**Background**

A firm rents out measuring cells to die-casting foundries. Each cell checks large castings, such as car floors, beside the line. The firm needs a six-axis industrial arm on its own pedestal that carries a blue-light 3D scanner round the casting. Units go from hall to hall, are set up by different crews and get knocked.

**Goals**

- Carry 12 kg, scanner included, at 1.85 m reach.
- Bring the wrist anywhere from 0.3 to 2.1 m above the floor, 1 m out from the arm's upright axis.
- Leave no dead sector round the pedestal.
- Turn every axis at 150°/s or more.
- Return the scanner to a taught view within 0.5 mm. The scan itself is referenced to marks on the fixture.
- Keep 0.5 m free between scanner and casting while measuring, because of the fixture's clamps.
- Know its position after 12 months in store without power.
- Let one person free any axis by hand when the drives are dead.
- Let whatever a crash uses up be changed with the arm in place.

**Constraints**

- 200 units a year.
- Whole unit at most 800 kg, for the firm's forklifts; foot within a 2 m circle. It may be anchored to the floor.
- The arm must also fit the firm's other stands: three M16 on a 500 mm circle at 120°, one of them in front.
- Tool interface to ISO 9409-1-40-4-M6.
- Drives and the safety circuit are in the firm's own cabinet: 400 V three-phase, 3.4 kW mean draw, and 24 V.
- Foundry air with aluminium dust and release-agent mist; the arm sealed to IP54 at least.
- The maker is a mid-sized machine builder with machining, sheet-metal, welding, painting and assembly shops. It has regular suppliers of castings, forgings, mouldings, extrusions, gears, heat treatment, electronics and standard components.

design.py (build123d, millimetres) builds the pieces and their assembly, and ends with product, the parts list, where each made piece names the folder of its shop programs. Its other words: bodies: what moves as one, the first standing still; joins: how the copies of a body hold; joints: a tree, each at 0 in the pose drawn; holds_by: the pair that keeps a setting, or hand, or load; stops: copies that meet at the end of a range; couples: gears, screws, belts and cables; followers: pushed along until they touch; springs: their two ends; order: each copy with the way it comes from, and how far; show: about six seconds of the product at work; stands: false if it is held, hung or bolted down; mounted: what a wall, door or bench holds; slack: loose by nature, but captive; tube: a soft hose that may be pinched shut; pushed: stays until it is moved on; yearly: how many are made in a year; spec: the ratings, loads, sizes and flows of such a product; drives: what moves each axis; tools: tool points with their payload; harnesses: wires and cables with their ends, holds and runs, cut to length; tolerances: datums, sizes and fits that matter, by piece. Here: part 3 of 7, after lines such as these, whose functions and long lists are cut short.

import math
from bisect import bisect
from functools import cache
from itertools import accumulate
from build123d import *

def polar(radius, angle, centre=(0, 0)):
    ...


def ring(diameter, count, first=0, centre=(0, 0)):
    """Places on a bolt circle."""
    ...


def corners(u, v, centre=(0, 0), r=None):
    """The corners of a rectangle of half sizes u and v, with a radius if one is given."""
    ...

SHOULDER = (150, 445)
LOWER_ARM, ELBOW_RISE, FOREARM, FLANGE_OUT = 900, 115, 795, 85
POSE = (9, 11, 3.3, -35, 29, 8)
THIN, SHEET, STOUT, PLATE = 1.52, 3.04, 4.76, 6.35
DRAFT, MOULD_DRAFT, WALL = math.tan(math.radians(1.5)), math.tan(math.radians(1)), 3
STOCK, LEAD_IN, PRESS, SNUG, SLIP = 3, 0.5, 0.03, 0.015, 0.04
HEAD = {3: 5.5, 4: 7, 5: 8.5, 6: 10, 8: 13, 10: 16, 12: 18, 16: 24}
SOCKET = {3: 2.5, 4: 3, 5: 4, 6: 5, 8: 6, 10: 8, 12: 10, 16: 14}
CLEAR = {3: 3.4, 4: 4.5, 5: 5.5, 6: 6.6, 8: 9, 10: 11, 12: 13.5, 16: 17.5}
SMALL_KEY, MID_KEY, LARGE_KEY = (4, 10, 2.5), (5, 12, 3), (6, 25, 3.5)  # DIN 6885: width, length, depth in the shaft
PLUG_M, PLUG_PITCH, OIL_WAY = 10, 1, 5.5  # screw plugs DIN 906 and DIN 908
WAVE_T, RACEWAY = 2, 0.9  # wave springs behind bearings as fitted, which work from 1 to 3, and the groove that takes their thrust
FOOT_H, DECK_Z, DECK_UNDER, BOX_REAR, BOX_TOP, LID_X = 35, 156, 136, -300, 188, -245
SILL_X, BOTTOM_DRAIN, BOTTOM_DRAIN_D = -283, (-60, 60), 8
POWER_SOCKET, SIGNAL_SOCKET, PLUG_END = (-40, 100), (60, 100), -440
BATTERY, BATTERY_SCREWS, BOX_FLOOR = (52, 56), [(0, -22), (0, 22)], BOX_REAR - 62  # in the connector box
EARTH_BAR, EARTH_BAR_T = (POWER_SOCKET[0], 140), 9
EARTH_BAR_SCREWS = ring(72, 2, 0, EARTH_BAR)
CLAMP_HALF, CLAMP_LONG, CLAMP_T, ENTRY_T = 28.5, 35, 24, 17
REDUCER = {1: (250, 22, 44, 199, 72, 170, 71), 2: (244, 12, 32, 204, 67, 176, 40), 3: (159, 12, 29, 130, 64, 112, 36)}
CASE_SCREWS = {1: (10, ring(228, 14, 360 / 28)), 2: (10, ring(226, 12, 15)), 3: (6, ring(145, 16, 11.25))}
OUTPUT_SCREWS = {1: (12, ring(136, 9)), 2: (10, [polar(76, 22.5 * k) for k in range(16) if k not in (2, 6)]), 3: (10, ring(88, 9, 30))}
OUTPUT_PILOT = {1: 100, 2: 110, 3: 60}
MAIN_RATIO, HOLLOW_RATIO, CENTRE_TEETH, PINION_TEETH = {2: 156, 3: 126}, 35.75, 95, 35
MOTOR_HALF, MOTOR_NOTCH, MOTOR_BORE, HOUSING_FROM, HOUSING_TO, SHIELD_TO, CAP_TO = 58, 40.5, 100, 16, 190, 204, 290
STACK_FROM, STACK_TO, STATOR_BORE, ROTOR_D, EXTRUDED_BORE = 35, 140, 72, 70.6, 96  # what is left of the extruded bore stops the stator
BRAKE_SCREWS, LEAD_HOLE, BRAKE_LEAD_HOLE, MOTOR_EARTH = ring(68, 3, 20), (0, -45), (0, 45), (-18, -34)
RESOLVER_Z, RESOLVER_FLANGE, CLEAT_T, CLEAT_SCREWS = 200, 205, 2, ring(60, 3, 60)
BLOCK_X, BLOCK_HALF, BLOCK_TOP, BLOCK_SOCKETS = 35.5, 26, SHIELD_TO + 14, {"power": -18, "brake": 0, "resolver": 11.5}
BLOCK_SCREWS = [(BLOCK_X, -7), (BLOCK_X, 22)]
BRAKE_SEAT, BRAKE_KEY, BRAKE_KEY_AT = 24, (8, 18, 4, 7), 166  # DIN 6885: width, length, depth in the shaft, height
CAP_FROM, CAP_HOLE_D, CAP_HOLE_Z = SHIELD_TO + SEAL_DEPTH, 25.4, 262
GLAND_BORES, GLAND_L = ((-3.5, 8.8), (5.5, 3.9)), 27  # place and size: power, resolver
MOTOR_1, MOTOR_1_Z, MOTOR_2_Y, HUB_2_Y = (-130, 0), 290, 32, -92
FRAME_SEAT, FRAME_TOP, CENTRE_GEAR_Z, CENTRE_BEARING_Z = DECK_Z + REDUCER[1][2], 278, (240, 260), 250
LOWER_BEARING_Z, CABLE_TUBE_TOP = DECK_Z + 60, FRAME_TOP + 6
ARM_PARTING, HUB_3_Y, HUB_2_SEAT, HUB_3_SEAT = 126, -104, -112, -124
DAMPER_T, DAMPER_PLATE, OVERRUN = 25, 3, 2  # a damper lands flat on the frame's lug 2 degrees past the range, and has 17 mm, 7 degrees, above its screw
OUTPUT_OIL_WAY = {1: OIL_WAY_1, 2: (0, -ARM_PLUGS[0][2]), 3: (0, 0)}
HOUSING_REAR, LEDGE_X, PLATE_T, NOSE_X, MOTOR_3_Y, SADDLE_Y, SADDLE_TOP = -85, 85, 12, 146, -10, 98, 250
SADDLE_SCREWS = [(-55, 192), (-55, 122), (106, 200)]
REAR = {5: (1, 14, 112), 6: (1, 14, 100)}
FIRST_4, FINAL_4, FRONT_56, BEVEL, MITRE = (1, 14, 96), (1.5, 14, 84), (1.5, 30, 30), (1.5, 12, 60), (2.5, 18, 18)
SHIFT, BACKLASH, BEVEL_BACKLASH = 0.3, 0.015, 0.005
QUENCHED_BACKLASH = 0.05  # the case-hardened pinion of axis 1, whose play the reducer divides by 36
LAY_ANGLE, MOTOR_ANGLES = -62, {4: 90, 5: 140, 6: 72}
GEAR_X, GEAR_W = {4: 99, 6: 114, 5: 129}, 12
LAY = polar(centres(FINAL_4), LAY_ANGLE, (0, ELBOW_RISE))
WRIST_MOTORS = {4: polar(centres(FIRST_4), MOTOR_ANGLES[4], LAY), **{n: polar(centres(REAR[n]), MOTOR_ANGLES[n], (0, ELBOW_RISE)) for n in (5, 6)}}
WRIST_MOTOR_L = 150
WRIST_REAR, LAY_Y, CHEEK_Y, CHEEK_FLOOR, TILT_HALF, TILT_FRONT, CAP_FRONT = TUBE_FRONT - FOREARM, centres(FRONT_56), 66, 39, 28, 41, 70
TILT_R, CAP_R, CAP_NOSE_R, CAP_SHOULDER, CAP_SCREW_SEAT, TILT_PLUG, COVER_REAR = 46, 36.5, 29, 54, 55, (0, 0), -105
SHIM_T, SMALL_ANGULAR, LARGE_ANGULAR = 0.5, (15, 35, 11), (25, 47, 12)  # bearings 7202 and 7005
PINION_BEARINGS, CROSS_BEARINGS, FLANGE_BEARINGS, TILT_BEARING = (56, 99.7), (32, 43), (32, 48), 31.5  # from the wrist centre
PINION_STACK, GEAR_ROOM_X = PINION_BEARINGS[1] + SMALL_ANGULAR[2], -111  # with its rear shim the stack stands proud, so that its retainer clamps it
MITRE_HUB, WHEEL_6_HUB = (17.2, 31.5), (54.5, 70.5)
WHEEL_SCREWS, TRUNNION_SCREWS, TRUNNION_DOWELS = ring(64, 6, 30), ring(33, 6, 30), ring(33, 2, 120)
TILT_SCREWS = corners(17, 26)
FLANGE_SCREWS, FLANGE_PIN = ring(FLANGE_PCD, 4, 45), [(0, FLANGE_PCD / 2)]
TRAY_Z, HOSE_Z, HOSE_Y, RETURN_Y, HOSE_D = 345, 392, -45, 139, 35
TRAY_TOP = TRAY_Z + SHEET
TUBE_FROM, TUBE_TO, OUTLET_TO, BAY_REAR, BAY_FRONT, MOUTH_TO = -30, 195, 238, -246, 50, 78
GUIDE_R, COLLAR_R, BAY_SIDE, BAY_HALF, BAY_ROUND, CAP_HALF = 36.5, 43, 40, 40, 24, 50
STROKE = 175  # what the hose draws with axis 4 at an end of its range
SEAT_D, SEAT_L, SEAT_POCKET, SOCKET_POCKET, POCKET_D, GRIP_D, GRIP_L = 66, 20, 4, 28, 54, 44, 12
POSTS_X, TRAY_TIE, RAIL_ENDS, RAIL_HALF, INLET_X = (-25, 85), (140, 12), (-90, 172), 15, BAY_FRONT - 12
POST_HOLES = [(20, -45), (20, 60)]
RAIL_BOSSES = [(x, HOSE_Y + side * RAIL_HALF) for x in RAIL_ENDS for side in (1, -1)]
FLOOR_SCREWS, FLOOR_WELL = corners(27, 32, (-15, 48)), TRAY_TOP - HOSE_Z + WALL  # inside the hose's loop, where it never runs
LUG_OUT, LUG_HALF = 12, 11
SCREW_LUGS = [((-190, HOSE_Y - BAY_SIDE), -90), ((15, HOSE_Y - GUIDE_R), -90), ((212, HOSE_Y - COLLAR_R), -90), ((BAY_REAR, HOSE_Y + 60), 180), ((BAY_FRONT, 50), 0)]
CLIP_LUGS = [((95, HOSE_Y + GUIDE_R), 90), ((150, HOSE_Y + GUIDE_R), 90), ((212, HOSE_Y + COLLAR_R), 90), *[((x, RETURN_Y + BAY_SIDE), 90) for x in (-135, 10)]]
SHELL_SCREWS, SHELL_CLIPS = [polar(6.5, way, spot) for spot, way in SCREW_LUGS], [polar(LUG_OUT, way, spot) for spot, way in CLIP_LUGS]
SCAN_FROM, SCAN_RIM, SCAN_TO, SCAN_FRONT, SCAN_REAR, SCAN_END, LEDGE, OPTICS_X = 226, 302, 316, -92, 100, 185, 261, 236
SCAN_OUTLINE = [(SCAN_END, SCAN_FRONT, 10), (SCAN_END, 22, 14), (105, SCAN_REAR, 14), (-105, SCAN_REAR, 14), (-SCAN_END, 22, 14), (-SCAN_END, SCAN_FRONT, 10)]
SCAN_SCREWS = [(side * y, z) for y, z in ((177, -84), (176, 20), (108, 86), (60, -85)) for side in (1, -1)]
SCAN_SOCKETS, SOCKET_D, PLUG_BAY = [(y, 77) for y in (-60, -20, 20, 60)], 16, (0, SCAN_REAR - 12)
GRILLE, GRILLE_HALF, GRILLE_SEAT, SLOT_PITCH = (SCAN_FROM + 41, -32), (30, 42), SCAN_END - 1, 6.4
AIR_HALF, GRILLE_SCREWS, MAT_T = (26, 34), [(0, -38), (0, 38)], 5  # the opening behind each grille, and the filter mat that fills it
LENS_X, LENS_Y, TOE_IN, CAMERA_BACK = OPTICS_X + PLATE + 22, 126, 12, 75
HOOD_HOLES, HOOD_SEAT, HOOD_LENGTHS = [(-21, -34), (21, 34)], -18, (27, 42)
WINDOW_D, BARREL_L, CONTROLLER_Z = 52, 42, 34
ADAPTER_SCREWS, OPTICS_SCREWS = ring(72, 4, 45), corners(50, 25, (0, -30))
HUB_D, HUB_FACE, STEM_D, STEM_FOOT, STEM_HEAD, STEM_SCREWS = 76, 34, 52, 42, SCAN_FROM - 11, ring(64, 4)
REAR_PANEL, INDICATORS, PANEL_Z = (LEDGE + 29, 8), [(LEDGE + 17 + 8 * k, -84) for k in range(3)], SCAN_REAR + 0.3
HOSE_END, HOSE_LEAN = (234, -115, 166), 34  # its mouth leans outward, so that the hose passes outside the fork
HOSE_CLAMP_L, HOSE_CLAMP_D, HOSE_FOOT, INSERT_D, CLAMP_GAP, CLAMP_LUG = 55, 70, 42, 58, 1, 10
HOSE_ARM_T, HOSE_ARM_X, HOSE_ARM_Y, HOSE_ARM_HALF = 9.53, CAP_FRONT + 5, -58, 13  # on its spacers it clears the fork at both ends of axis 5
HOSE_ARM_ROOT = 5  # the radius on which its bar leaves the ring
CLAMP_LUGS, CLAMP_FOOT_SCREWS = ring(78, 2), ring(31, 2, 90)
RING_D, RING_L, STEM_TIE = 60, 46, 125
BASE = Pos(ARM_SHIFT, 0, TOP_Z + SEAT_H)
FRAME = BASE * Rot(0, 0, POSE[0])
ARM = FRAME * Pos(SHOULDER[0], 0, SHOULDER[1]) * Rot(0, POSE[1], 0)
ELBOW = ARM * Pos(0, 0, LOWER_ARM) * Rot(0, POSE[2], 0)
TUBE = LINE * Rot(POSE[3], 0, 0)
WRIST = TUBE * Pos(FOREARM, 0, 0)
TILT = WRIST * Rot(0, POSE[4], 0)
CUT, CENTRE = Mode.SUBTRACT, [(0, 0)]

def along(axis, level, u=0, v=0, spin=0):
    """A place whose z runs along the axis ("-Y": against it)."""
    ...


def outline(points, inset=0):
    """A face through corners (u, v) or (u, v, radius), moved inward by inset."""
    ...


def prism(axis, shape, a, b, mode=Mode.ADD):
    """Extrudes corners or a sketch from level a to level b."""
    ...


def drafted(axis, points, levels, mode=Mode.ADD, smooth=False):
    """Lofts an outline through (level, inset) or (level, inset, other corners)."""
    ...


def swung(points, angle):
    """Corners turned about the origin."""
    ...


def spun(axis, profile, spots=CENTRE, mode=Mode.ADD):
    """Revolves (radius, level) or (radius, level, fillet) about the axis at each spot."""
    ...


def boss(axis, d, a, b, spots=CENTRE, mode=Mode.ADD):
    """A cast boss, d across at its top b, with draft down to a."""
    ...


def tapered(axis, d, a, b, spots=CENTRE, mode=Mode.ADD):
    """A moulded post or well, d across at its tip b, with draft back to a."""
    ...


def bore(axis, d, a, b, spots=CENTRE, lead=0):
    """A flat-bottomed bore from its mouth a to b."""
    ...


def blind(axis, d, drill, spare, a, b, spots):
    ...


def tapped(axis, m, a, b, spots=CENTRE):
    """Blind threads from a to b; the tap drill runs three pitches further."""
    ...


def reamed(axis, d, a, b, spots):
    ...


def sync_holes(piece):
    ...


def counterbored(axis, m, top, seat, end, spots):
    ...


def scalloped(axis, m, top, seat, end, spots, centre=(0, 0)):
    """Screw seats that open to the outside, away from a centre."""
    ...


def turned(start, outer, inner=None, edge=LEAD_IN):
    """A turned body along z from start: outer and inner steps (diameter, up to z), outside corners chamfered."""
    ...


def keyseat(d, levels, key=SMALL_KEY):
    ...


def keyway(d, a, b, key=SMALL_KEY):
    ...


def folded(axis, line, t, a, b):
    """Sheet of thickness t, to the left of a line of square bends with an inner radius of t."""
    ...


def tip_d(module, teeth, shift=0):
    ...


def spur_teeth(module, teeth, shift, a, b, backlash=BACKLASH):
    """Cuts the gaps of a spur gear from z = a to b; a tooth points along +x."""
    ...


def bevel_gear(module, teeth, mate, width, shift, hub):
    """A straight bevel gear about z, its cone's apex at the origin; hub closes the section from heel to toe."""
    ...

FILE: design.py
def make_tilt_cap():
    with BuildPart() as part:  # the flange bearings stand back to back on its shoulder, and the rear one centres it in the tilt body
        spun("Z", [(0, TILT_FRONT), (CAP_R - LEAD_IN, TILT_FRONT), (CAP_R, TILT_FRONT + LEAD_IN), (CAP_R, CAP_SHOULDER), (CAP_NOSE_R, CAP_FRONT), (0, CAP_FRONT)])
        for side in (1, -1):  # two flats pass the cheeks
            prism("X", corners(CAP_R, CAP_FRONT, (0, TILT_FRONT)), side * TILT_HALF, side * 40, CUT)
        bore("Z", 50, CAP_FRONT, CAP_FRONT - 8, lead=LEAD_IN)
        bore("Z", LARGE_ANGULAR[1], CAP_FRONT - 8, FLANGE_BEARINGS[1])
        bore("Z", LARGE_ANGULAR[1], TILT_FRONT, FLANGE_BEARINGS[0] + LARGE_ANGULAR[2], lead=LEAD_IN)
        bore("Z", 41, TILT_FRONT, CAP_FRONT)
        scalloped("Z", 4, CAP_FRONT, CAP_SCREW_SEAT, TILT_FRONT, TILT_SCREWS)
        sync_holes("tilt_cap")
    return part.part


def make_drive_trunnion():
    with BuildPart() as part:
        turned(23, [(20 - SLIP, TILT_HALF), (48.5, TILT_BEARING), (45, CHEEK_FLOOR), (20 - SLIP, 48)])
        bore("Z", CLEAR[5], TILT_HALF, CHEEK_FLOOR, TRUNNION_SCREWS)
        bore("Z", 6, TILT_HALF, CHEEK_FLOOR, TRUNNION_DOWELS)
    return part.part


def make_hollow_trunnion():
    with BuildPart() as part:  # its lip takes the outward thrust of both bevel gears
        lip = CROSS_BEARINGS[1] + SMALL_ANGULAR[2]
        turned(21, [(54 + 2 * PRESS, TILT_HALF), (57, 29.5), (48.5, TILT_BEARING), (45, lip + 2)], [(49, 25.5), (SMALL_ANGULAR[1], lip), (29, lip + 2)])
        prism("Z", corners(4, 16, (26.5, 0)), 21, 23.6, CUT)  # lets the flange unit's mitre gear pass
    return part.part


def make_cross_shaft():
    with BuildPart() as part:
        end = WHEEL_6_HUB[1] - 0.5
        turned(MITRE_HUB[0], [(17 + PRESS, MITRE_HUB[1]), (SMALL_ANGULAR[0], WHEEL_6_HUB[0] - 0.2), (14 + PRESS, end)], edge=0.3)
        tapped("Z", 5, end, end - 11)
        keyseat(17, [sum(MITRE_HUB) / 2], MID_KEY)
        keyseat(14, [sum(WHEEL_6_HUB) / 2], MID_KEY)
    return part.part


def make_flange_spacer():
    with BuildPart() as part:  # ground as long as the tilt cap's shoulder, so that the clamped pair has its preload
        turned(FLANGE_BEARINGS[0] + LARGE_ANGULAR[2], [(31, FLANGE_BEARINGS[1])], [(25.2, FLANGE_BEARINGS[1])], 0)
    return part.part


def make_tool_flange():
    with BuildPart() as part:  # ISO 9409-1-40-4-M6: rim 50 h8, bore 25 H7, pin hole 6 H7
        end = MITRE_HUB[0] + 0.3
        turned(end, [(17 + PRESS, FLANGE_BEARINGS[0] + 0.5), (LARGE_ANGULAR[0], FLANGE_BEARINGS[1] + LARGE_ANGULAR[2]), (30, CAP_FRONT + 1), (50, FLANGE_OUT)],
               [(0, FLANGE_OUT - 6), (25, FLANGE_OUT)])
        bore("Z", 6, FLANGE_OUT, CAP_FRONT + 1, FLANGE_SCREWS)
        reamed("Z", 6, FLANGE_OUT, FLANGE_OUT - 8, FLANGE_PIN)
        tapped("Z", 5, end, end + 11)
        keyseat(17, [sum(MITRE_HUB) / 2], MID_KEY)
        sync_holes("tool_flange")
    return part.part


# ======== Retractor
def post_screws():
    return [(x + u, v) for x in POSTS_X for u, v in POST_HOLES]


def make_saddle():
    with BuildPart() as part:
        folded("X", [(-SADDLE_Y, 100), (-SADDLE_Y, SADDLE_TOP - SHEET), (SADDLE_Y, SADDLE_TOP - SHEET), (SADDLE_Y, 100)], SHEET, -78, 131)
        prism("Y", [(-78, 100, 10), (131, 178, 10), (131, 260), (-78, 260)], -110, 110, Mode.INTERSECT)
        window = [(-58, 137, 3), (-40, 137, 8), (92, 186, 4), (92, 214, 10), (112, 214, 3), (112, 230, 3), (-58, 230, 3), (-58, 205, 3), (-42, 205, 11), (-42, 179, 11), (-58, 179, 3)]
        prism("Y", window, -110, 110, CUT)
        bore("Y", CLEAR[6], -110, 110, SADDLE_SCREWS)
        bore("Z", CLEAR[6], 240, 260, post_screws())
        prism("Z", corners(28, 65, (50, 0), 12), 240, 260, CUT)
    return part.part


@cache
def make_retractor_post():
    with BuildPart() as part:
        height = TRAY_Z - SADDLE_TOP
        folded("Y", [(32, height), (0, height), (0, 0), (32, 0)], SHEET, -60, 75)
        bore("Z", CLEAR[6], -1, 5, POST_HOLES)
        bore("Z", CLEAR[6], height - 5, height + 1, tray_holes())
        prism("X", corners(45, 26, (7.5, height / 2), 10), -1, 5, CUT)
    return part.part


def tray_holes():
    return [(u, v - math.copysign(22, v)) for u, v in POST_HOLES]


def tray_screws():
    return [(x + u, v) for x in POSTS_X for u, v in tray_holes()]


def make_retractor_tray():
    with BuildPart() as part:
        prism("Z", [(-56, 2, 10), (-18, -36, 10), (140, -36, 10), (150, -70, 8), (186, -70, 8), (186, -20, 8), (156, 26, 10), (118, 52, 10), (26, 94, 10), (-56, 94, 10)], 0, SHEET)
        bore("Z", CLEAR[6], 0, SHEET, tray_screws() + [(TRAY_TIE[0] + side * 8, TRAY_TIE[1]) for side in (1, -1)])
        bore("Z", CLEAR[5], 0, SHEET, FLOOR_SCREWS)
    return part.part


def pillowed(way, half, radius, inset):
    """Levels that rise from the seam with draft, and turn in to a flat top."""
    lean = (half - radius) * MOULD_DRAFT
    return [(0, inset), *[(way * (half - radius + rise), lean + radius - reach) for reach, rise in (polar(radius - inset, angle) for angle in range(0, 91, 15))]]


def shell_body(way, inset):
    """Guide tube, collar, loop bay and mouth on one side (way) of the seam at z = 0, moved inward by inset."""
    near, far, valley = HOSE_Y - BAY_SIDE, RETURN_Y + BAY_SIDE, HOSE_Y + 8
    bay = [(BAY_REAR + 80, near, 28), (BAY_REAR + 80, valley, 4), (BAY_FRONT, valley, 28), (BAY_FRONT, far, 28), (BAY_REAR, far, 70), (BAY_REAR, near, 40)]
    guide, collar, mouth, ease = GUIDE_R - inset, COLLAR_R - inset, BAY_HALF - 3 - inset, 0.4 * inset
    with BuildPart() as body:
        drafted("Z", bay, pillowed(way, BAY_HALF, BAY_ROUND, inset))
        drafted("Z", corners(43, 64, (BAY_REAR + 42, near + 63), 40), pillowed(way, CAP_HALF if way > 0 else BAY_HALF + 3, 9, inset))
        spun("X", [(0, BAY_REAR + 70), (guide, BAY_REAR + 70), (guide, TUBE_TO - 9 + ease), (collar, TUBE_TO - 2.5 + ease), (collar, OUTLET_TO - 10 - ease),
                   (collar - 4, OUTLET_TO - 6 - ease), (collar - 4, OUTLET_TO + inset), (0, OUTLET_TO + inset)], [(HOSE_Y, 0)])
        spun("X", [(0, INLET_X - 20), (mouth, INLET_X - 20), (mouth, MOUTH_TO + inset), (0, MOUTH_TO + inset)], [(RETURN_Y, 0)])
        prism("Z", corners(300, 300), 0, -way * 60, CUT)
        for x, y in ((OUTLET_TO, HOSE_Y), (MOUTH_TO, RETURN_Y)) if not inset else ():
            prism("Y", [(x, 0), (x - 3, way * 50), (x + 5, way * 50), (x + 5, 0)], y - 45, y + 45, CUT)
    return body.part


def hoop(x, root, tip):
    spun("X", [(root, x - 1.3), (tip, x - 0.8), (tip, x + 0.8), (root, x + 1.3)], [(HOSE_Y, 0)])

@cache
def shell_skin(way):
    body, boss_top = shell_body(way, 0), COLLAR_R + 5 if way > 0 else HOSE_Z - TRAY_TOP
    with BuildPart() as skin:
        add(body)
        for (x, y), angle in SCREW_LUGS + CLIP_LUGS:
            lug = swung([(-2, -LUG_HALF - 6), (LUG_OUT, -LUG_HALF, 3), (LUG_OUT, LUG_HALF, 3), (-2, LUG_HALF + 6)], angle)
            drafted("Z", [(x + u, y + v, *r) for u, v, *r in lug], [(0, 0), (way * WALL, 0.06)])
        for side in (1, -1):  # two rails along the guide, with a boss at each end
            drafted("Z", corners((RAIL_ENDS[1] - RAIL_ENDS[0]) / 2, 1.2, (sum(RAIL_ENDS) / 2, HOSE_Y + side * RAIL_HALF)), [(way * 31, 0), (way * (COLLAR_R - 1), 0.25)])
        tapered("Z", 11, way * boss_top, way * 26, RAIL_BOSSES)
        tapered("Z", 6, way * 35, way * boss_top, RAIL_BOSSES, CUT)
        if way < 0:
            spun("Z", [(0, 1 - BAY_HALF), (13, 1 - BAY_HALF), (9, FLOOR_WELL - WALL), (0, FLOOR_WELL - WALL)], FLOOR_SCREWS)
    return skin.part


def retractor_shell(way):
    skin, room = shell_skin(way), shell_body(way, WALL)
    with BuildPart() as stops:  # two ribs stop the spring seat, the rear one open where the hose swings into the bay
        hoop(TUBE_FROM - 1.25, GUIDE_R - WALL + 0.5, 29.5)
        prism("Y", corners(200, 50), HOSE_Y + 6, 0, CUT)
        hoop(TUBE_FROM + SEAT_L + STROKE + 1.2, GUIDE_R - WALL + 0.5, 30)
        prism("X", corners(6, 1, (HOSE_Y, way * (GUIDE_R - WALL + 0.7))), TUBE_FROM - 1, TUBE_FROM + SEAT_L + STROKE + 1)  # a flat for the ejector pins
        drafted("Z", corners(0.75, 40, (INLET_X, RETURN_Y + 4)), [(0, 0), (way * (BAY_HALF + 2), -0.4)])  # a wall in the mouth holds the hose's fixed end by the groove of its grip
        bore("X", GRIP_D + 0.2, INLET_X - 2, INLET_X + 2, [(RETURN_Y, 0)])
    with BuildPart() as part:
        add(skin)
        add(room - stops.part, mode=CUT)
        bore("Z", CLEAR[4], 0, way * WALL, SHELL_SCREWS)
        if way < 0:
            spun("Z", [(0, WALL + 1 - BAY_HALF), (11.5, WALL + 1 - BAY_HALF), (7.5, FLOOR_WELL), (0, FLOOR_WELL)], FLOOR_SCREWS, CUT)
            bore("Z", CLEAR[5], FLOOR_WELL, FLOOR_WELL - WALL, FLOOR_SCREWS)
    return part.part


def make_upper_shell():
    return retractor_shell(1)


def make_lower_shell():
    return retractor_shell(-1)


SOCKET_L, SOCKET_R, THROAT_R, FLARE, FLARE_R = OUTLET_TO - TUBE_TO, COLLAR_R - WALL - 0.2, 21.5, 12.5, 28
SOCKET_OUTSIDE = [(SOCKET_R - LEAD_IN, 0), (SOCKET_R, LEAD_IN), (SOCKET_R, SOCKET_L - 11), (SOCKET_R - 4, SOCKET_L - 7), (SOCKET_R - 4, SOCKET_L)]
SOCKET_INSIDE = [(POCKET_D / 2 + 2, 0), (POCKET_D / 2, 2), (POCKET_D / 2, SOCKET_POCKET), (THROAT_R, SOCKET_POCKET)]  # seats the spring


def make_outlet_socket():
    with BuildPart() as part:
        spun("Z", [*SOCKET_INSIDE[::-1], *SOCKET_OUTSIDE, (THROAT_R + FLARE, SOCKET_L), (THROAT_R, SOCKET_L - FLARE, FLARE_R)])
    return part.part


def make_spring_seat():
    with BuildPart() as part:  # the hose's rubber grip is wedged into its rear, and pulls on its shoulder
        turned(0, [(SEAT_D, SEAT_L)], [(POCKET_D, GRIP_L), (GRIP_D, SEAT_L - SEAT_POCKET), (POCKET_D, SEAT_L)])
    return part.part


GUIDE_L, GUIDE_FLANGE, HOSE_GRIP_L = 54, 3, 50
SPRING_WIRE, SPRING_D, SPRING_FROM, SPRING_TO = 3.2, 53, TUBE_FROM + SEAT_L - SEAT_POCKET, TUBE_TO + SOCKET_POCKET - GUIDE_FLANGE
SPRING_L = SPRING_TO - SPRING_FROM
STALK_R, RIM_R, WAIST_R = SPRING_D / 2 - SPRING_WIRE - 0.6, POCKET_D / 2 - 0.1, HOSE_D / 2 + 2  # of the spring guide
GUIDE_OUTSIDE = [(STALK_R - 0.3, -GUIDE_L), (STALK_R, 0.3 - GUIDE_L), (STALK_R, -GUIDE_FLANGE), (RIM_R, -GUIDE_FLANGE), (RIM_R, -LEAD_IN), (RIM_R - LEAD_IN, 0)]
GUIDE_INSIDE = [(THROAT_R, -GUIDE_L), (WAIST_R, -30), (WAIST_R, -24), (THROAT_R, 0)]


def make_spring_guide():
    with BuildPart() as part:  # lies in the socket's pocket under the spring, and keeps the coils off the hose
        spun("Z", GUIDE_OUTSIDE + GUIDE_INSIDE[::-1])
    return part.part


def make_retractor_spring():
    with BuildPart() as part:
        turned(0, [(SPRING_D, SPRING_L)], [(SPRING_D - 2 * SPRING_WIRE, SPRING_L)], 0)
    return part.part


# ======== Scanner
def make_adapter_hub():
    with BuildPart() as part:  # mates with ISO 9409-1-40-4-M6
        turned(-5, [(25 - SLIP, 0), (52, 5), (HUB_D, HUB_FACE)], [(0, 17), (STEM_D, HUB_FACE)])
        counterbored("Z", 6, 17, 10, 0, FLANGE_SCREWS)
        reamed("Z", 6, 0, 9, FLANGE_PIN)
        tapped("Z", 6, HUB_FACE, HUB_FACE - 14, STEM_SCREWS)
    return part.part


def make_adapter_stem():
    with BuildPart() as part:
        turned(HUB_FACE - 6, [(STEM_D - SLIP, HUB_FACE), (HUB_D, STEM_FOOT), (STEM_D, STEM_HEAD), (88, SCAN_FROM)], [(STEM_D - 7, SCAN_FROM)])
        with BuildSketch(Plane.XY.offset(HUB_FACE)):  # flats, past which a driver reaches the scanner's screws
            Circle(HUB_D)
            Rectangle(60, 60, rotation=45, mode=CUT)
        extrude(amount=STEM_FOOT - HUB_FACE, mode=CUT)
        bore("Z", CLEAR[6], HUB_FACE, STEM_FOOT, STEM_SCREWS)
        bore("Z", CLEAR[6], SCAN_FROM, STEM_HEAD, ADAPTER_SCREWS)
    return part.part


def make_hose_arm():
    (x, y, z), t, half = HOSE_END, HOSE_ARM_T, HOSE_ARM_HALF
    tab, knee, foot, top = x + HOSE_FOOT, HOSE_ARM_X + 3 * t, z - 24, z + 24
    bend = HOSE_ARM_Y + 2 * t
    root = [(-29, half, HOSE_ARM_ROOT), (bend, half), (bend, -half), (-29, -half, HOSE_ARM_ROOT)]
    with BuildPart() as part:  # a ring on the tilt cap, a bar beside the adapter, and a tab for the clamp
        folded("Z", [(HOSE_ARM_X, 27), (HOSE_ARM_X, HOSE_ARM_Y), (tab, HOSE_ARM_Y), (tab, y - 24)], t, -half, top)
        side = [(60, -half), (knee + 22, -half, 14), (tab - 2 * t - 14, foot, 8), (300, foot), (300, top), (tab - 2 * t - 20, top, 10), (knee + 6, half, 8), (60, half)]
        prism("Y", side, -160, 40, Mode.INTERSECT)
        prism("X", [(29, -half), (29, half), (24, 32, 6), (-24, 32, 6), *root, (-24, -32, 6), (24, -32, 6)], HOSE_ARM_X, HOSE_ARM_X + t)
        fillet(part.edges().filter_by(Axis.X).group_by(Axis.Y)[0], 10)
        bore("X", 52, HOSE_ARM_X, HOSE_ARM_X + t)
        bore("X", CLEAR[4], HOSE_ARM_X, HOSE_ARM_X + t, TILT_SCREWS)
        bore("X", CLEAR[6], tab, tab + t, [(y + u, z + v) for u, v in swung(CLAMP_FOOT_SCREWS, -HOSE_LEAN)])
    return part.part


def clamp_half(way):
    """Half of the split ring, with a lug on each side, towards +x or -x."""
    with BuildSketch(Plane.XY.offset(-HOSE_CLAMP_L / 2)) as plan:
        Circle(HOSE_CLAMP_D / 2)
        Rectangle(CLAMP_GAP + 2 * CLAMP_LUG, 2 * (CLAMP_LUGS[0][0] + 7))
        if way > 0:
            Rectangle(HOSE_FOOT, 2 * HOSE_ARM_HALF, align=(Align.MIN, Align.CENTER))
        fillet([v for v in plan.vertices() if abs(math.hypot(v.X, v.Y) - HOSE_CLAMP_D / 2) < 0.01 and way * v.X > 1], 8)
        Circle(INSERT_D / 2, mode=CUT)
        with Locations((way * (CLAMP_GAP / 2 - 50), 0)):
            Rectangle(100, 100, mode=CUT)
    return extrude(plan.sketch, HOSE_CLAMP_L, mode=Mode.PRIVATE)


def make_hose_clamp():
    half = clamp_half(1)
    with BuildPart() as part:
        add(half)
        bore("X", 5, 0, 30, CLAMP_LUGS)
        bore("X", 6, HOSE_FOOT, 0, CLAMP_FOOT_SCREWS)
    return part.part


def make_hose_clamp_cap():
    half = clamp_half(-1)
    with BuildPart() as part:  # two screws across the gap draw it down on the insert
        add(half)
        counterbored("X", 5, -30, -CLAMP_LUG, 0, CLAMP_LUGS)
    return part.part


def side_pockets(out):
    """The triangular pocket beside each end of the plug bay, moved outward by out."""
    for side in (1, -1):
        drafted("X", [(side * y, z, 4) for y, z in ((104, 28), (150, 28), (104, 72))], [(SCAN_FROM + 6 + out, 1.5 - out), (SCAN_FROM - 5, -out)], CUT)


@cache
def scanner_shell_skin():
    with BuildPart() as skin:
        drafted("X", [(y, z - 2 * (z == SCAN_FRONT), r) for y, z, r in SCAN_OUTLINE], [(SCAN_RIM + STOCK, -2), (SCAN_FROM + 10, 0), (SCAN_FROM - 2, 11)])
        drafted("X", corners(88, 30, PLUG_BAY, 8), [(LEDGE - 2, 1.5), (SCAN_FROM - 5, 0)], CUT)
        side_pockets(0)
    return skin.part


@cache
def scanner_shell_room():
    with BuildPart() as room:
        inside = [(math.copysign(min(abs(y), SCAN_END - 2), y), max(z, SCAN_FRONT + 3), r) for y, z, r in SCAN_OUTLINE]
        drafted("X", inside, [(SCAN_RIM + 6, 2.5), (SCAN_FROM + 11, 4.7), (SCAN_FROM + 4, 11)])
        drafted("X", corners(93, 35, PLUG_BAY, 12), [(LEDGE + 4, 1.5), (SCAN_FROM - 5, 0)], CUT)
        drafted("X", corners(62, 54, (0, -14), 10), [(SCAN_FROM, 0), (OPTICS_X + 2, 2)], CUT)
        side_pockets(5)
        boss("X", 15, SCAN_FROM, SCAN_RIM + 10, [(y, z) for y, z in SCAN_SCREWS if z < 0], CUT)
        for corner in (((101, 104), (101, 69, 7), (126, 94.5), (114, 106)), ((190, 13), (159, 13, 7), (180, 34.5), (192, 26))):  # the rear bosses fill their corners
            for side in (1, -1):
                drafted("X", [(side * y, z, *r) for y, z, *r in corner], [(SCAN_RIM + 10, 0), (SCAN_FROM, -2.3)], CUT)
    return room.part.solids().sort_by(SortBy.VOLUME)[-1]


def hood_screws():
    return [(LENS_X + u, side * LENS_Y + v) for side in (1, -1) for u, v in HOOD_HOLES]


def make_scanner_shell():
    with BuildPart() as part:
        add(scanner_shell_skin())
        add(scanner_shell_room(), mode=CUT)
        for face, beyond in ((SCAN_RIM, SCAN_TO), (SCAN_FROM, SCAN_FROM - 10)):
            prism("X", corners(200, 150), face, beyond, CUT)
        prism("Z", corners(60, 200, (LENS_X, 0)), SCAN_FRONT, SCAN_FRONT - 5, CUT)
        prism("X", corners(70, 60, (0, -14), 10), OPTICS_X, OPTICS_X + 5, CUT)
        tapped("X", 4, SCAN_RIM, SCAN_RIM - 10, SCAN_SCREWS)
        bore("X", 6, SCAN_FROM, OPTICS_X, ADAPTER_SCREWS)
        bore("X", 4, SCAN_FROM, OPTICS_X, OPTICS_SCREWS)
        bore("X", 24, LEDGE - 5, LEDGE, SCAN_SOCKETS)
        bore("X", SOCKET_D, LEDGE, LEDGE + 8, SCAN_SOCKETS)
        bore("Z", 46, SCAN_FRONT, SCAN_FRONT + 12, [(LENS_X, y) for y in (-LENS_Y, LENS_Y)])
        bore("Z", WINDOW_D, SCAN_FRONT, SCAN_FRONT + 12, [(LENS_X, 0)])
        bore("Z", 4, SCAN_FRONT, SCAN_FRONT + 14, hood_screws())
        for side in (1, -1):
            prism("Y", corners(*GRILLE_HALF, GRILLE, 6), side * GRILLE_SEAT, side * (SCAN_END + 5), CUT)
            prism("Y", corners(*AIR_HALF, GRILLE, 6), side * (SCAN_END - 9), side * GRILLE_SEAT, CUT)
            bore("Y", 3, side * GRILLE_SEAT, side * (SCAN_END - 9), [(GRILLE[0] + u, GRILLE[1] + v) for u, v in GRILLE_SCREWS])
        prism("Z", corners(6, 66, REAR_PANEL, 5), PANEL_Z, SCAN_REAR + 5, CUT)
        for spot in INDICATORS:
            prism("Z", corners(2, 4.5, spot, 2), PANEL_Z, SCAN_REAR + 5, CUT)
    return part.part


@cache
def make_grille():
    with BuildPart() as part:
        prism("Z", corners(GRILLE_HALF[0] - 0.2, GRILLE_HALF[1] - 0.2, r=6), 0, THIN)
        bore("Z", CLEAR[3], 0, THIN, GRILLE_SCREWS)
        with BuildSketch(), GridLocations(27, SLOT_PITCH, 2, 10):
            SlotOverall(21, 4)
        extrude(amount=THIN, mode=CUT)
    return part.part


def make_projector_barrel():
    with BuildPart() as part:  # five ribbed steps, widening to the bezel
        steps = [(58 + 2 * k, BARREL_L * (k + 1) / 5) for k in range(5)]
        turned(-6, [(WINDOW_D - SLIP, 0), *steps], [(46, BARREL_L - 4), (WINDOW_D, BARREL_L)])
    return part.part


@cache
def scanner_lid_skin():
    with BuildPart() as skin:
        drafted("X", SCAN_OUTLINE, [(SCAN_RIM - 2, -2), (SCAN_RIM + 5, -1.7), (SCAN_TO, 8)])
    return skin.part


@cache
def scanner_lid_room():
    with BuildPart() as room:
        drafted("X", SCAN_OUTLINE, [(SCAN_RIM - 5, 13.5), (SCAN_TO - 6.5, 14.5), (SCAN_TO - 3.5, 17)])
    return room.part


def make_scanner_lid():
    with BuildPart() as part:
        add(scanner_lid_skin())
        add(scanner_lid_room(), mode=CUT)
        prism("X", corners(200, 150), SCAN_RIM, SCAN_RIM - 5, CUT)
        counterbored("X", 4, SCAN_TO, SCAN_RIM + 7.5, SCAN_RIM, SCAN_SCREWS)
    return part.part


def camera_place(side):
    """A camera's origin is the middle of its body; it looks along -z, toed in."""
    return Pos(LENS_X, side * LENS_Y, SCAN_FRONT) * Rot(-side * TOE_IN, 0, 0) * Pos(0, 0, CAMERA_BACK)


UNIT_FEET = {"camera": [(-27, 0), (27, 0)], "projector": corners(40, 26, (0, -22)), "controller": [(-78, CONTROLLER_Z), (78, CONTROLLER_Z)]}


def unit_screws():
    cameras = [(camera_place(side) * Pos(0, *foot)).position for side in (1, -1) for foot in UNIT_FEET["camera"]]
    return [(p.Y, p.Z) for p in cameras] + UNIT_FEET["projector"] + UNIT_FEET["controller"]


def make_optics_plate():
    with BuildPart() as part:  # fixed at the middle and free at the ends
        half = [(150, -64, 6), (174, -44, 6), (174, 2, 6), (95, 12, 12), (90, CONTROLLER_Z + 12, 6)]
        prism("Z", half + [(-y, z, r) for y, z, r in half[::-1]], 0, PLATE)
        bore("Z", CLEAR[4], 0, PLATE, OPTICS_SCREWS)
        bore("Z", 4, 0, PLATE, unit_screws())
        for side in (1, -1):
            prism("Z", corners(12, 22, (side * 80, -28), 10), 0, PLATE, CUT)
        prism("Z", corners(26, 26, (0, -22), 10), 0, PLATE, CUT)
    return part.part


def hood_body(inset):
    """A wedge, moved inward by inset."""
    with BuildPart() as body:
        drafted("Z", corners(36, 48, (0, 1), 7), [(0, inset), (-60, inset + 60 * MOULD_DRAFT)])
        prism("X", [(-50, inset - HOOD_LENGTHS[0]), (50, inset - HOOD_LENGTHS[1]), (50, -70), (-50, -70)], -40, 40, CUT)
        fillet(body.faces().sort_by(Axis.Z)[0].edges(), 4.5 - inset)
    return body.part


@cache
def lens_hood_skin():
    body = hood_body(0)
    with BuildPart() as skin:
        add(body)
        spun("Z", [(0, HOOD_SEAT - WALL), (25, HOOD_SEAT - WALL), (27, -60), (0, -60)], mode=CUT)
        tapered("Z", 8, -60, -WALL, HOOD_HOLES, CUT)
    return skin.part


@cache
def make_lens_hood():
    body = hood_body(WALL)
    with BuildPart() as room:
        add(body)
        spun("Z", [(0, HOOD_SEAT + WALL), (28, HOOD_SEAT + WALL), (30, -60), (0, -60)], mode=CUT)
        tapered("Z", 12, -60, 0, HOOD_HOLES, CUT)
    with BuildPart() as part:
        add(lens_hood_skin())
        add(room.part, mode=CUT)
        bore("Z", WINDOW_D, HOOD_SEAT + WALL, HOOD_SEAT)
        bore("Z", 46, HOOD_SEAT, HOOD_SEAT - WALL)
        bore("Z", CLEAR[4], 0, -WALL, HOOD_HOLES)
    return part.part


# ======== Bought parts
def hex_socket(across_flats, top, depth):
    prism("Z", ring(across_flats / math.cos(math.radians(30)), 6), top, top - depth, CUT)


@cache
def cap_screw(m, length):
    with BuildPart() as part:  # ISO 4762
        turned(-length, [(m, 0), (HEAD[m], m)], edge=0.06 * m)
        hex_socket(SOCKET[m], m, 0.55 * m)
    return part.part


@cache
def button_screw(m, length):
    with BuildPart() as part:  # ISO 7380
        spun("Z", [(0, -length), (m / 2, -length), (m / 2, 0), (0.95 * m if m < 6 else 0.875 * m, 0), (0.8 * m, 0.3 * m), (0.45 * m, 0.55 * m), (0, 0.55 * m)])
        hex_socket(0.62 * m, 0.55 * m, 0.35 * m)
    return part.part


@cache
def lock_nut(m):
    flats, height, crown = {4: (7, 3.2, 5), 5: (8, 4.7, 6.2), 6: (10, 5.2, 7)}[m]
    with BuildPart() as part:  # ISO 10511
        prism("Z", ring(flats / math.cos(math.radians(30)), 6), 0, height)
        turned(height, [(flats - 0.5, crown)])
        bore("Z", m, 0, 2 * m)
    return part.part


@cache
def set_screw(m, length):
    with BuildPart() as part:  # ISO 4026
        turned(-length, [(m, 0)])
        hex_socket(m / 2, 0, 0.4 * m)
    return part.part


@cache
def gland():
    with BuildPart() as part:  # M25 x 1.5; its dome nut squeezes a slit insert on both cables
        turned(-9, [(25, 0), (28, 10)])
        for a, b in ((0, 5), (10, 20)):
            prism("Z", ring(33.5, 6), a, b)
        spun("Z", [(0, 20), (14, 20), (14, GLAND_L, 5), (0, GLAND_L)])
        bore("Z", 19, -9, GLAND_L - 12)
        for x, d in GLAND_BORES:
            bore("Z", d, 0, GLAND_L, [(x, 0)])
    return part.part


@cache
def gland_nut():
    with BuildPart() as part:
        prism("Z", ring(33.5, 6), 0, 4)
        bore("Z", 25, 0, 4)
    return part.part


@cache
def bearing_nut():
    with BuildPart() as part:
        turned(0, [(21, 1.5), (24, 8.5)], [(15, 8.5)], 0.3)
        for u, v in ring(24, 4):
            prism("Z", corners(2, 2, (u, v)), 1.5, 8.5, CUT)
    return part.part


@cache
def diamond_pin():
    with BuildPart() as part:  # its head is relieved along x, toward the round dowel, and gives 0.1 either way
        turned(0, [(6 + SNUG, 8), (6 - SLIP, 16)], [(0, 16)], 0.3)
        for side in (1, -1):
            prism("Z", [(side * x, y) for x, y in ((0.3, -3.5), (4, -3.5), (4, 3.5), (0.3, 3.5), (2.2, 0))], 8, 16, CUT)
    return part.part


def pull_dowel():
    with BuildPart() as part:  # ISO 8735; its thread draws it out of the blind hole
        turned(0, [(12 + SNUG, 60)])
        blind("Z", 6, 5, 8, 60, 48, CENTRE)
    return part.part


def cable_entry(bores):
    with BuildPart() as part:
        prism("Z", corners(CLAMP_LONG, 15, r=15), 0, ENTRY_T)
        for x, d in bores:
            bore("Z", d, 0, ENTRY_T, [(x, 0)])
        bore("Z", CLEAR[5], 0, ENTRY_T, ring(2 * CLAMP_HALF, 2))
    return part.part


def drain_valve():
    with BuildPart() as part:  # lets condensate out
        turned(-3, [(14, 0), (BOTTOM_DRAIN_D, THIN), (BOTTOM_DRAIN_D + 1.5, THIN + 1)])
    return part.part


def earth_bar():
    with BuildPart() as part:
        prism("X", corners(41, 4.5, EARTH_BAR), BOX_FLOOR, BOX_FLOOR + EARTH_BAR_T)
        bore("X", CLEAR[4], BOX_FLOOR, BOX_FLOOR + EARTH_BAR_T, EARTH_BAR_SCREWS)
    return part.part


def rating_plate():
    with BuildPart() as part:
        revolve(Rot(0, 0, -95) * (Plane.XZ * outline([(203.3, 22), (203.8, 22), (202.1, 81.5), (201.6, 81.5)])), Axis.Z, 32)
    return part.part


@cache
def shell_clip():
    with BuildPart() as part:
        jaw = WALL + 2.5
        prism("X", [(0, WALL), (-6, WALL), (-6, jaw), (3, jaw, 2), (3, -24), (0, -24), (0, -jaw), (-6, -jaw), (-6, -WALL), (0, -WALL)], -7, 7)
    return part.part


def clamp_insert():
    with BuildPart() as part:  # its rims hold it between the clamp's faces
        half = HOSE_CLAMP_L / 2 + 0.3
        turned(-half - 2, [(INSERT_D + 3, -half), (INSERT_D, half), (INSERT_D + 3, half + 2)], [(HOSE_D, half + 2)], 0)
    return part.part


def inlet_grip():
    with BuildPart() as part:
        turned(-GRIP_L / 2, [(GRIP_D + 6, -1), (GRIP_D, 1), (GRIP_D + 6, GRIP_L / 2)], [(HOSE_D, GRIP_L / 2)], 0)
    return part.part


@cache
def rail_plug():
    with BuildPart() as part:
        turned(-8, [(6, 0), (12, 4)], edge=1)
    return part.part


@cache
def wear_ring():
    with BuildPart() as part:
        with BuildSketch(Plane.XZ):
            Circle(RING_D / 2)
            with Locations((HOSE_D / 2, 0)):
                Rectangle(RING_D, RING_L, align=(Align.MIN, Align.CENTER), mode=Mode.INTERSECT)
        revolve(axis=Axis.Z)
    return part.part


@cache
def o_ring(inner, cord):
    with BuildPart() as part:
        Torus((inner + cord) / 2, cord / 2)
    return part.part


@cache
def sleeve(inner, outer, length):
    """Washers, shims, lip seals, bushes, grips, windows and dowels."""
    with BuildPart() as part:
        turned(0, [(outer, length)], [(inner, length)], 0.3)
    return part.part


@cache
def bearing_ring(inner, outer, width, outside, groove=0):
    with BuildPart() as part:
        split = inner + 0.3 * (outer - inner) + 0.1 * outside
        row = width / 4 - 0.02 * outside
        race = [(split, width / 2 - row), (split - 2 * groove, width / 2 + row)] * bool(groove) + [(split, width)]
        turned(0, [(outer, width)] if outside else race, race if outside else [(inner, width)], 0.3)
    return part.part


@cache
def key(width, length, depth, height=None):
    with BuildPart() as part:
        prism("X", corners(width / 2, length / 2, r=width / 2), -depth, (height or width) - depth)
    return part.part


@cache
def oil_plug():
    with BuildPart() as part:  # DIN 908
        turned(-8, [(PLUG_M, 0), (14, 3)])
        hex_socket(5, 3, 5)
    return part.part


@cache
def spacer_post():
    with BuildPart() as part:
        prism("Z", ring(6.3, 6), 0, 12)
        bore("Z", 3, 0, 12)
    return part.part


def reducer_holes(n):
    return [(x, -y) for x, y in OUTPUT_SCREWS[n][1]]


def reducer_case(n):
    flange, a, b, spigot, length, output, _ = REDUCER[n]
    with BuildPart() as part:  # the pin ring lies between the two main bearings
        turned(4, [(spigot - 2, a), (flange, b), (spigot - SLIP, length)], [(output + 0.1, 22), (output - 9.9, length - 20), (output + 0.1, length)])
        bore("Z", CLEAR[CASE_SCREWS[n][0]], a, b, CASE_SCREWS[n][1])
    return part.part


def reducer_output(n):
    *_, length, output, hole = REDUCER[n]
    with BuildPart() as part:
        turned(-4, [(OUTPUT_PILOT[n] - SLIP, 0), (output, 21.95), (output - 10, length - 19.95), (output, length)],
               [(80, 14), (hole, LOWER_BEARING_Z - WAVE_T - DECK_Z), (90, length)] if n == 1 else [(0, 8), (hole, length)])
        bore("Z", OUTPUT_SCREWS[n][0], 0, 18, reducer_holes(n))
        bore("Z", OIL_WAY, -4, length, [OUTPUT_OIL_WAY[n]])
    return part.part


def reducer_input(n, reach):
    with BuildPart() as part:
        turned(-reach, [(REDUCER[n][6] - 1, -12)], [(0, -52), (22, -12)])
        keyway(22, -52, -12, LARGE_KEY)
    return part.part


def centre_gear():
    with BuildPart() as part:  # a wave spring under its lower bearing holds it up, 2 clear of the reducer's output
        turned(DECK_Z + 45, [(69.5, LOWER_BEARING_Z - 1), (70, LOWER_BEARING_Z + 10), (76, DECK_Z + REDUCER[1][4] + 2), (90, CENTRE_GEAR_Z[0]), (tip_d(2, CENTRE_TEETH), CENTRE_GEAR_Z[1])],
               [(66.5, CENTRE_BEARING_Z - 1), (84, CENTRE_BEARING_Z), (90, CENTRE_GEAR_Z[1])])
        spur_teeth(2, CENTRE_TEETH, 0, *CENTRE_GEAR_Z, QUENCHED_BACKLASH)
    return part.part


@cache
def stator():
    with BuildPart() as part:
        turned(23, [(92, STACK_FROM), (MOTOR_BORE - SLIP, STACK_TO), (85, 149)], [(74, STACK_FROM), (STATOR_BORE, STACK_TO), (74, 149)], 1)
    return part.part


@cache
def brake_field(d):
    with BuildPart() as part:
        turned(158, [(d, HOUSING_TO - 4)], [(40, 161), (0.85 * d, 165), (44, HOUSING_TO - 4)])
        bore("Z", 4, HOUSING_TO - 4, HOUSING_TO - 13, BRAKE_SCREWS)
        bore("Z", 16, 158, HOUSING_TO - 4, ring(99, 2, 90))  # the leads pass a large brake in two grooves
    return part.part


@cache
def brake_disc(d):
    with BuildPart() as part:
        turned(156, [(36, 161.1), (0.85 * d - 2, 164.9), (36, 172)], [(BRAKE_SEAT, 172)])
        keyway(BRAKE_SEAT, 156, 172, BRAKE_KEY)
    return part.part


@cache
def resolver_stator():
    with BuildPart() as part:  # three cleats in its groove clamp it, once it is turned to the rotor's zero
        turned(RESOLVER_Z, [(52 - SNUG, RESOLVER_FLANGE), (48, RESOLVER_FLANGE + CLEAT_T + 0.5), (52 - SNUG, RESOLVER_Z + 16)], [(33, RESOLVER_Z + 16)], 0.3)
    return part.part


@cache
def cleat():
    with BuildPart() as part:  # only its heel stands on the shield, so that the screw rocks its lip down onto the stator
        turned(SHIELD_TO, [(11, RESOLVER_FLANGE + CLEAT_T)], [(3.2, RESOLVER_FLANGE + CLEAT_T)], 0)
        prism("Z", corners(5, 6, (-7, 0)), SHIELD_TO, RESOLVER_FLANGE, CUT)
        prism("Z", corners(3.5, 6), SHIELD_TO, SHIELD_TO + 0.5, CUT)
    return part.part


@cache
def motor_sockets():
    with BuildPart() as part:  # the 400 V leads enter at one end, those of brake and resolver at the other
        prism("Z", corners(7.5, BLOCK_HALF, (BLOCK_X, 0), 1), SHIELD_TO, BLOCK_TOP)
        counterbored("Z", 3, BLOCK_TOP, BLOCK_TOP - 4, SHIELD_TO, BLOCK_SCREWS)
    return part.part


@cache
def wrist_motor_case():
    with BuildPart() as part:  # flange, stator, brake and resolver housing
        prism("Z", corners(30, 30, r=5), -8, 0)
        turned(-WRIST_MOTOR_L, [(56, -122), (59, -88), (57, -86), (60, -4), (50 - SLIP, 3)], [(0, -140), (12.1, -84), (33, -16), (12.1, 3)])
        bore("Z", CLEAR[5], -8, 0, ring(70, 4, 45))
    return part.part


def wrist_motor_rotor(n):
    with BuildPart() as part:  # the pinion is cut on the shaft
        module, teeth, _ = REAR.get(n, FIRST_4)
        start = GEAR_X[n] - LEDGE_X
        turned(-139, [(12, -83.9), (32, -16.1), (12, start), (tip_d(module, teeth, SHIFT), start + GEAR_W)])
        spur_teeth(module, teeth, SHIFT, start, start + GEAR_W)
    return part.part


@cache
def bevel_pinion():
    with BuildPart() as part:  # its shank runs on into the head, just under the roots of the teeth
        bevel_gear(*BEVEL, 12, 0.4, [(0, 46), (0, 33.5)])
        turned(44, [(14, 48), (20, PINION_BEARINGS[0]), (SMALL_ANGULAR[0], 120), (12 + SNUG, 150)])
        bore("Z", 5, 150, 141)  # thread for a puller
        keyseat(12, [135])
    return part.part


def bevel_wheel(keyed):
    with BuildPart() as part:
        module, pinion, teeth = BEVEL
        near, far = (y - LAY_Y for y in WHEEL_6_HUB)
        hub = [(14, 17), (14, far), (7, far), (7, near), (10.5, near), (10.5, 12), (24, 12), (28, 9)] if keyed else [(10, 17), (10, -6), (24.5, -6), (24.5, 9)]
        bevel_gear(module, teeth, pinion, 12, -0.4, [(43, 17), *hub])
        if keyed:
            keyway(14, near, far, MID_KEY)
        else:
            bore("Z", CLEAR[5], -6, 17, TRUNNION_SCREWS)
            bore("Z", 6, -6, 17, TRUNNION_DOWELS)
    return part.part


@cache
def mitre_gear():
    with BuildPart() as part:  # its tips are turned to pass the tilt body's bore
        front, back = MITRE_HUB
        bevel_gear(*MITRE, 10, 0, [(16, 25.1), (16, back), (8.5, back), (8.5, front), (12, front)])
        spun("Z", corners(2, 10, (25.25, 20)), mode=CUT)
        keyway(17, front, back, MID_KEY)
    return part.part


@cache
def cable_clamp(bores, height):
    with BuildPart() as part:  # opens on a film hinge to take the finished harness, and its screws close the gap; the cables run along y
        prism("Z", corners(CLAMP_LONG, 10, r=3), 0, height)
        prism("Y", corners(CLAMP_LONG, 0.2, (1, height / 2)), -10, 10, CUT)
        for x, d in bores:
            bore("Y", d, -10, 10, [(x, height / 2)])
        bore("Z", CLEAR[5], 0, height, [(side * CLAMP_HALF, 0) for side in (1, -1)])
    return part.part


@cache
def damper(half=(20, 27), t=DAMPER_T):
    with BuildPart() as part:
        drafted("Z", corners(*half, r=4), [(0, 0), (t - 3, 0), (t, 2)])
        counterbored("Z", 8, t, DAMPER_PLATE, 0, CENTRE)
    return part.part


@cache
def button_cap():
    with BuildPart() as part:
        turned(-6.7, [(5, -2), (13, 0), (11, SHEET), (14, SHEET + 3)])
        spun("Z", [(2.5, -2), (4.8, -2), (4.8, SHEET + 2), (2.5, SHEET + 2)], mode=CUT)  # the stem hangs on a skin, 0.3 above its switch
    return part.part


def battery():
    with BuildPart() as part:
        prism("Z", corners(12, 30, r=4), 0, 22)
        bore("Z", 3, 0, 6, BATTERY_SCREWS)
    return part.part


def panel_socket(flange, body, screws, centre):
    with BuildPart() as part:
        face = BOX_REAR - 70
        prism("X", corners(*flange, centre, 4), face, face - 4)
        prism("X", corners(*body[:2], centre, body[2]), face + 14, face - 24)
        bore("X", CLEAR[4], face, face - 4, screws)
    return part.part


def floor_plug(hood, body, centre, gland):
    with BuildPart() as part:
        face = BOX_REAR - 80
        drafted("X", corners(*hood[:2], centre, hood[2]), [(face, 0), (face - 35, 0), (face - 45, 4)])
        prism("X", corners(*body[:2], centre, body[2]), face, face - 14, CUT)
        prism("X", ring(gland, 6, 0, centre), face - 45, PLUG_END)
    return part.part

@cache
def scanner_socket():
    with BuildPart() as part:
        turned(-14, [(SOCKET_D + PRESS, 0), (21, 4), (12, 12)])
    return part.part


@cache
def scanner_plug():
    with BuildPart() as part:
        turned(4, [(17, 20), (15, 42), (11, 56)], [(12, 13), (0, 56)])
    return part.part


@cache
def filter_mat():
    with BuildPart() as part:  # sticks to the back of its grille, and comes out with it
        prism("Z", corners(*AIR_HALF, r=6), 0, -MAT_T)
    return part.part


def supply_socket():
    with BuildPart() as part:  # its pins stand in a shroud, with the rib of its coding
        turned(-14, [(SOCKET_D + PRESS, 0), (21, 4), (12, 12)], [(0, 4), (8.4, 12)])
        prism("Z", corners(0.7, 0.6, (3.8, 0)), 4, 11)
    return part.part


def supply_plug():
    with BuildPart() as part:  # its grooved contact carrier enters no other socket
        turned(4, [(17, 20), (15, 34), (17, 42), (11, 56)], [(12, 13), (0, 56)])
        turned(5, [(8.2, 14)])
        prism("Z", corners(1, 0.8, (3.9, 0)), 5, 13, CUT)
    return part.part


def optical_unit(name, body, foot, lens=None):
    """A bought unit on the optics plate; x = 0 is its optical axis."""
    with BuildPart() as part:
        prism("X", body, -22, 22)
        prism("X", foot, -22, -18)
        if lens:
            turned(*lens, edge=1)
        bore("X", CLEAR[4], -22, -18, UNIT_FEET[name])
    return part.part


@cache
def camera():
    return optical_unit("camera", corners(22, 24, r=3), corners(32, 8, r=3), (-63, [(36, -52), (33, -46), (36, -32), (28, -20)]))


def projector():
    return optical_unit("projector", corners(34, 36, (0, -22), 4), corners(45, 34, (0, -22), 4), (-81, [(44, -68), (40, -55)]))


def scanner_controller():
    return optical_unit("controller", corners(72, 14, (0, CONTROLLER_Z), 3), corners(84, 10, (0, CONTROLLER_Z), 3))


# ======== Places
def meshed(toward, spin, teeth, mate):
    """The spin of the gear that lies in the direction toward, so that its gaps take the first one's teeth."""
    return toward + 180 + 180 / mate - (spin - toward) * teeth / mate


def heading(start, end):
    return math.degrees(math.atan2(end[1] - start[1], end[0] - start[0]))


MOTOR = {1: FRAME * along("Z", MOTOR_1_Z, *MOTOR_1), 2: FRAME * along("Y", MOTOR_2_Y, *SHOULDER), 3: ELBOW * along("Y", MOTOR_3_Y)}
CASE = {1: FRAME * along("Z", DECK_Z), 2: FRAME * along("Y", HUB_2_Y, *SHOULDER), 3: ELBOW * along("Y", HUB_3_Y)}
OUTPUT = {1: BASE * along("Z", DECK_Z), 2: ARM * along("Y", HUB_2_Y), 3: ARM * along("Y", HUB_3_Y, 0, LOWER_ARM)}
LAY_SPIN = meshed(LAY_ANGLE, POSE[3], FINAL_4[2], FINAL_4[1])
CROSS_SPIN = POSE[4] - POSE[5] + 180 / MITRE[1]
BEVEL_RATIO = BEVEL[2] / BEVEL[1]
PINION_SPIN = {5: BEVEL_RATIO * POSE[4] + 180 / BEVEL[1], 6: -BEVEL_RATIO * CROSS_SPIN + 180 / BEVEL[1]}
SHAFT_SPIN = {n: meshed(toward, -PINION_SPIN[n], FRONT_56[2], FRONT_56[1]) for n, toward in ((5, 0), (6, 180))}
ROTOR_SPIN = {4: meshed(MOTOR_ANGLES[4], LAY_SPIN, FIRST_4[2], FIRST_4[1]), **{n: meshed(MOTOR_ANGLES[n], SHAFT_SPIN[n] + POSE[3], REAR[n][2], REAR[n][1]) for n in (5, 6)}}
LAY_SHAFT, CROSS = ELBOW * along("X", 0, *LAY, LAY_SPIN), WRIST * along("Y", 0, spin=CROSS_SPIN)
SHAFT = {n: TUBE * along("X", 0, spin=SHAFT_SPIN[n]) for n in (5, 6)}
PINION = {n: WRIST * along("-X", 0, side * LAY_Y, 0, PINION_SPIN[n]) for n, side in ((5, -1), (6, 1))}
ROTOR = {n: ELBOW * along("X", LEDGE_X, *WRIST_MOTORS[n], ROTOR_SPIN[n]) for n in (4, 5, 6)}
SPINDLE = TILT * along("X", 0, spin=POSE[5])
CHEEKS, PINION_RETAINERS = [WRIST * along(axis, 0) for axis in ("-Y", "Y")], [WRIST * along("-X", -PINION_STACK - SHIM_T, side * LAY_Y) for side in (-1, 1)]
SMB, BRAKE_BOARD = BASE * Pos(LID_X, 0, 12) * Rot(0, 0, 180), BASE * Pos(LID_X, 0, BOX_TOP - 13.6)
GUARD, BATTERY_PLACE = BASE * Pos(LID_X, 0, BOX_TOP + SHEET), BASE * along("X", BOX_FLOOR, *BATTERY, 90)
GLANDS = {n: MOTOR[n] * Pos(0, MOTOR_HALF - (CAP_HOLE_Z - CAP_FROM) * MOULD_DRAFT, CAP_HOLE_Z) * Rot(-89, 0, 0) for n in (1, 2)}
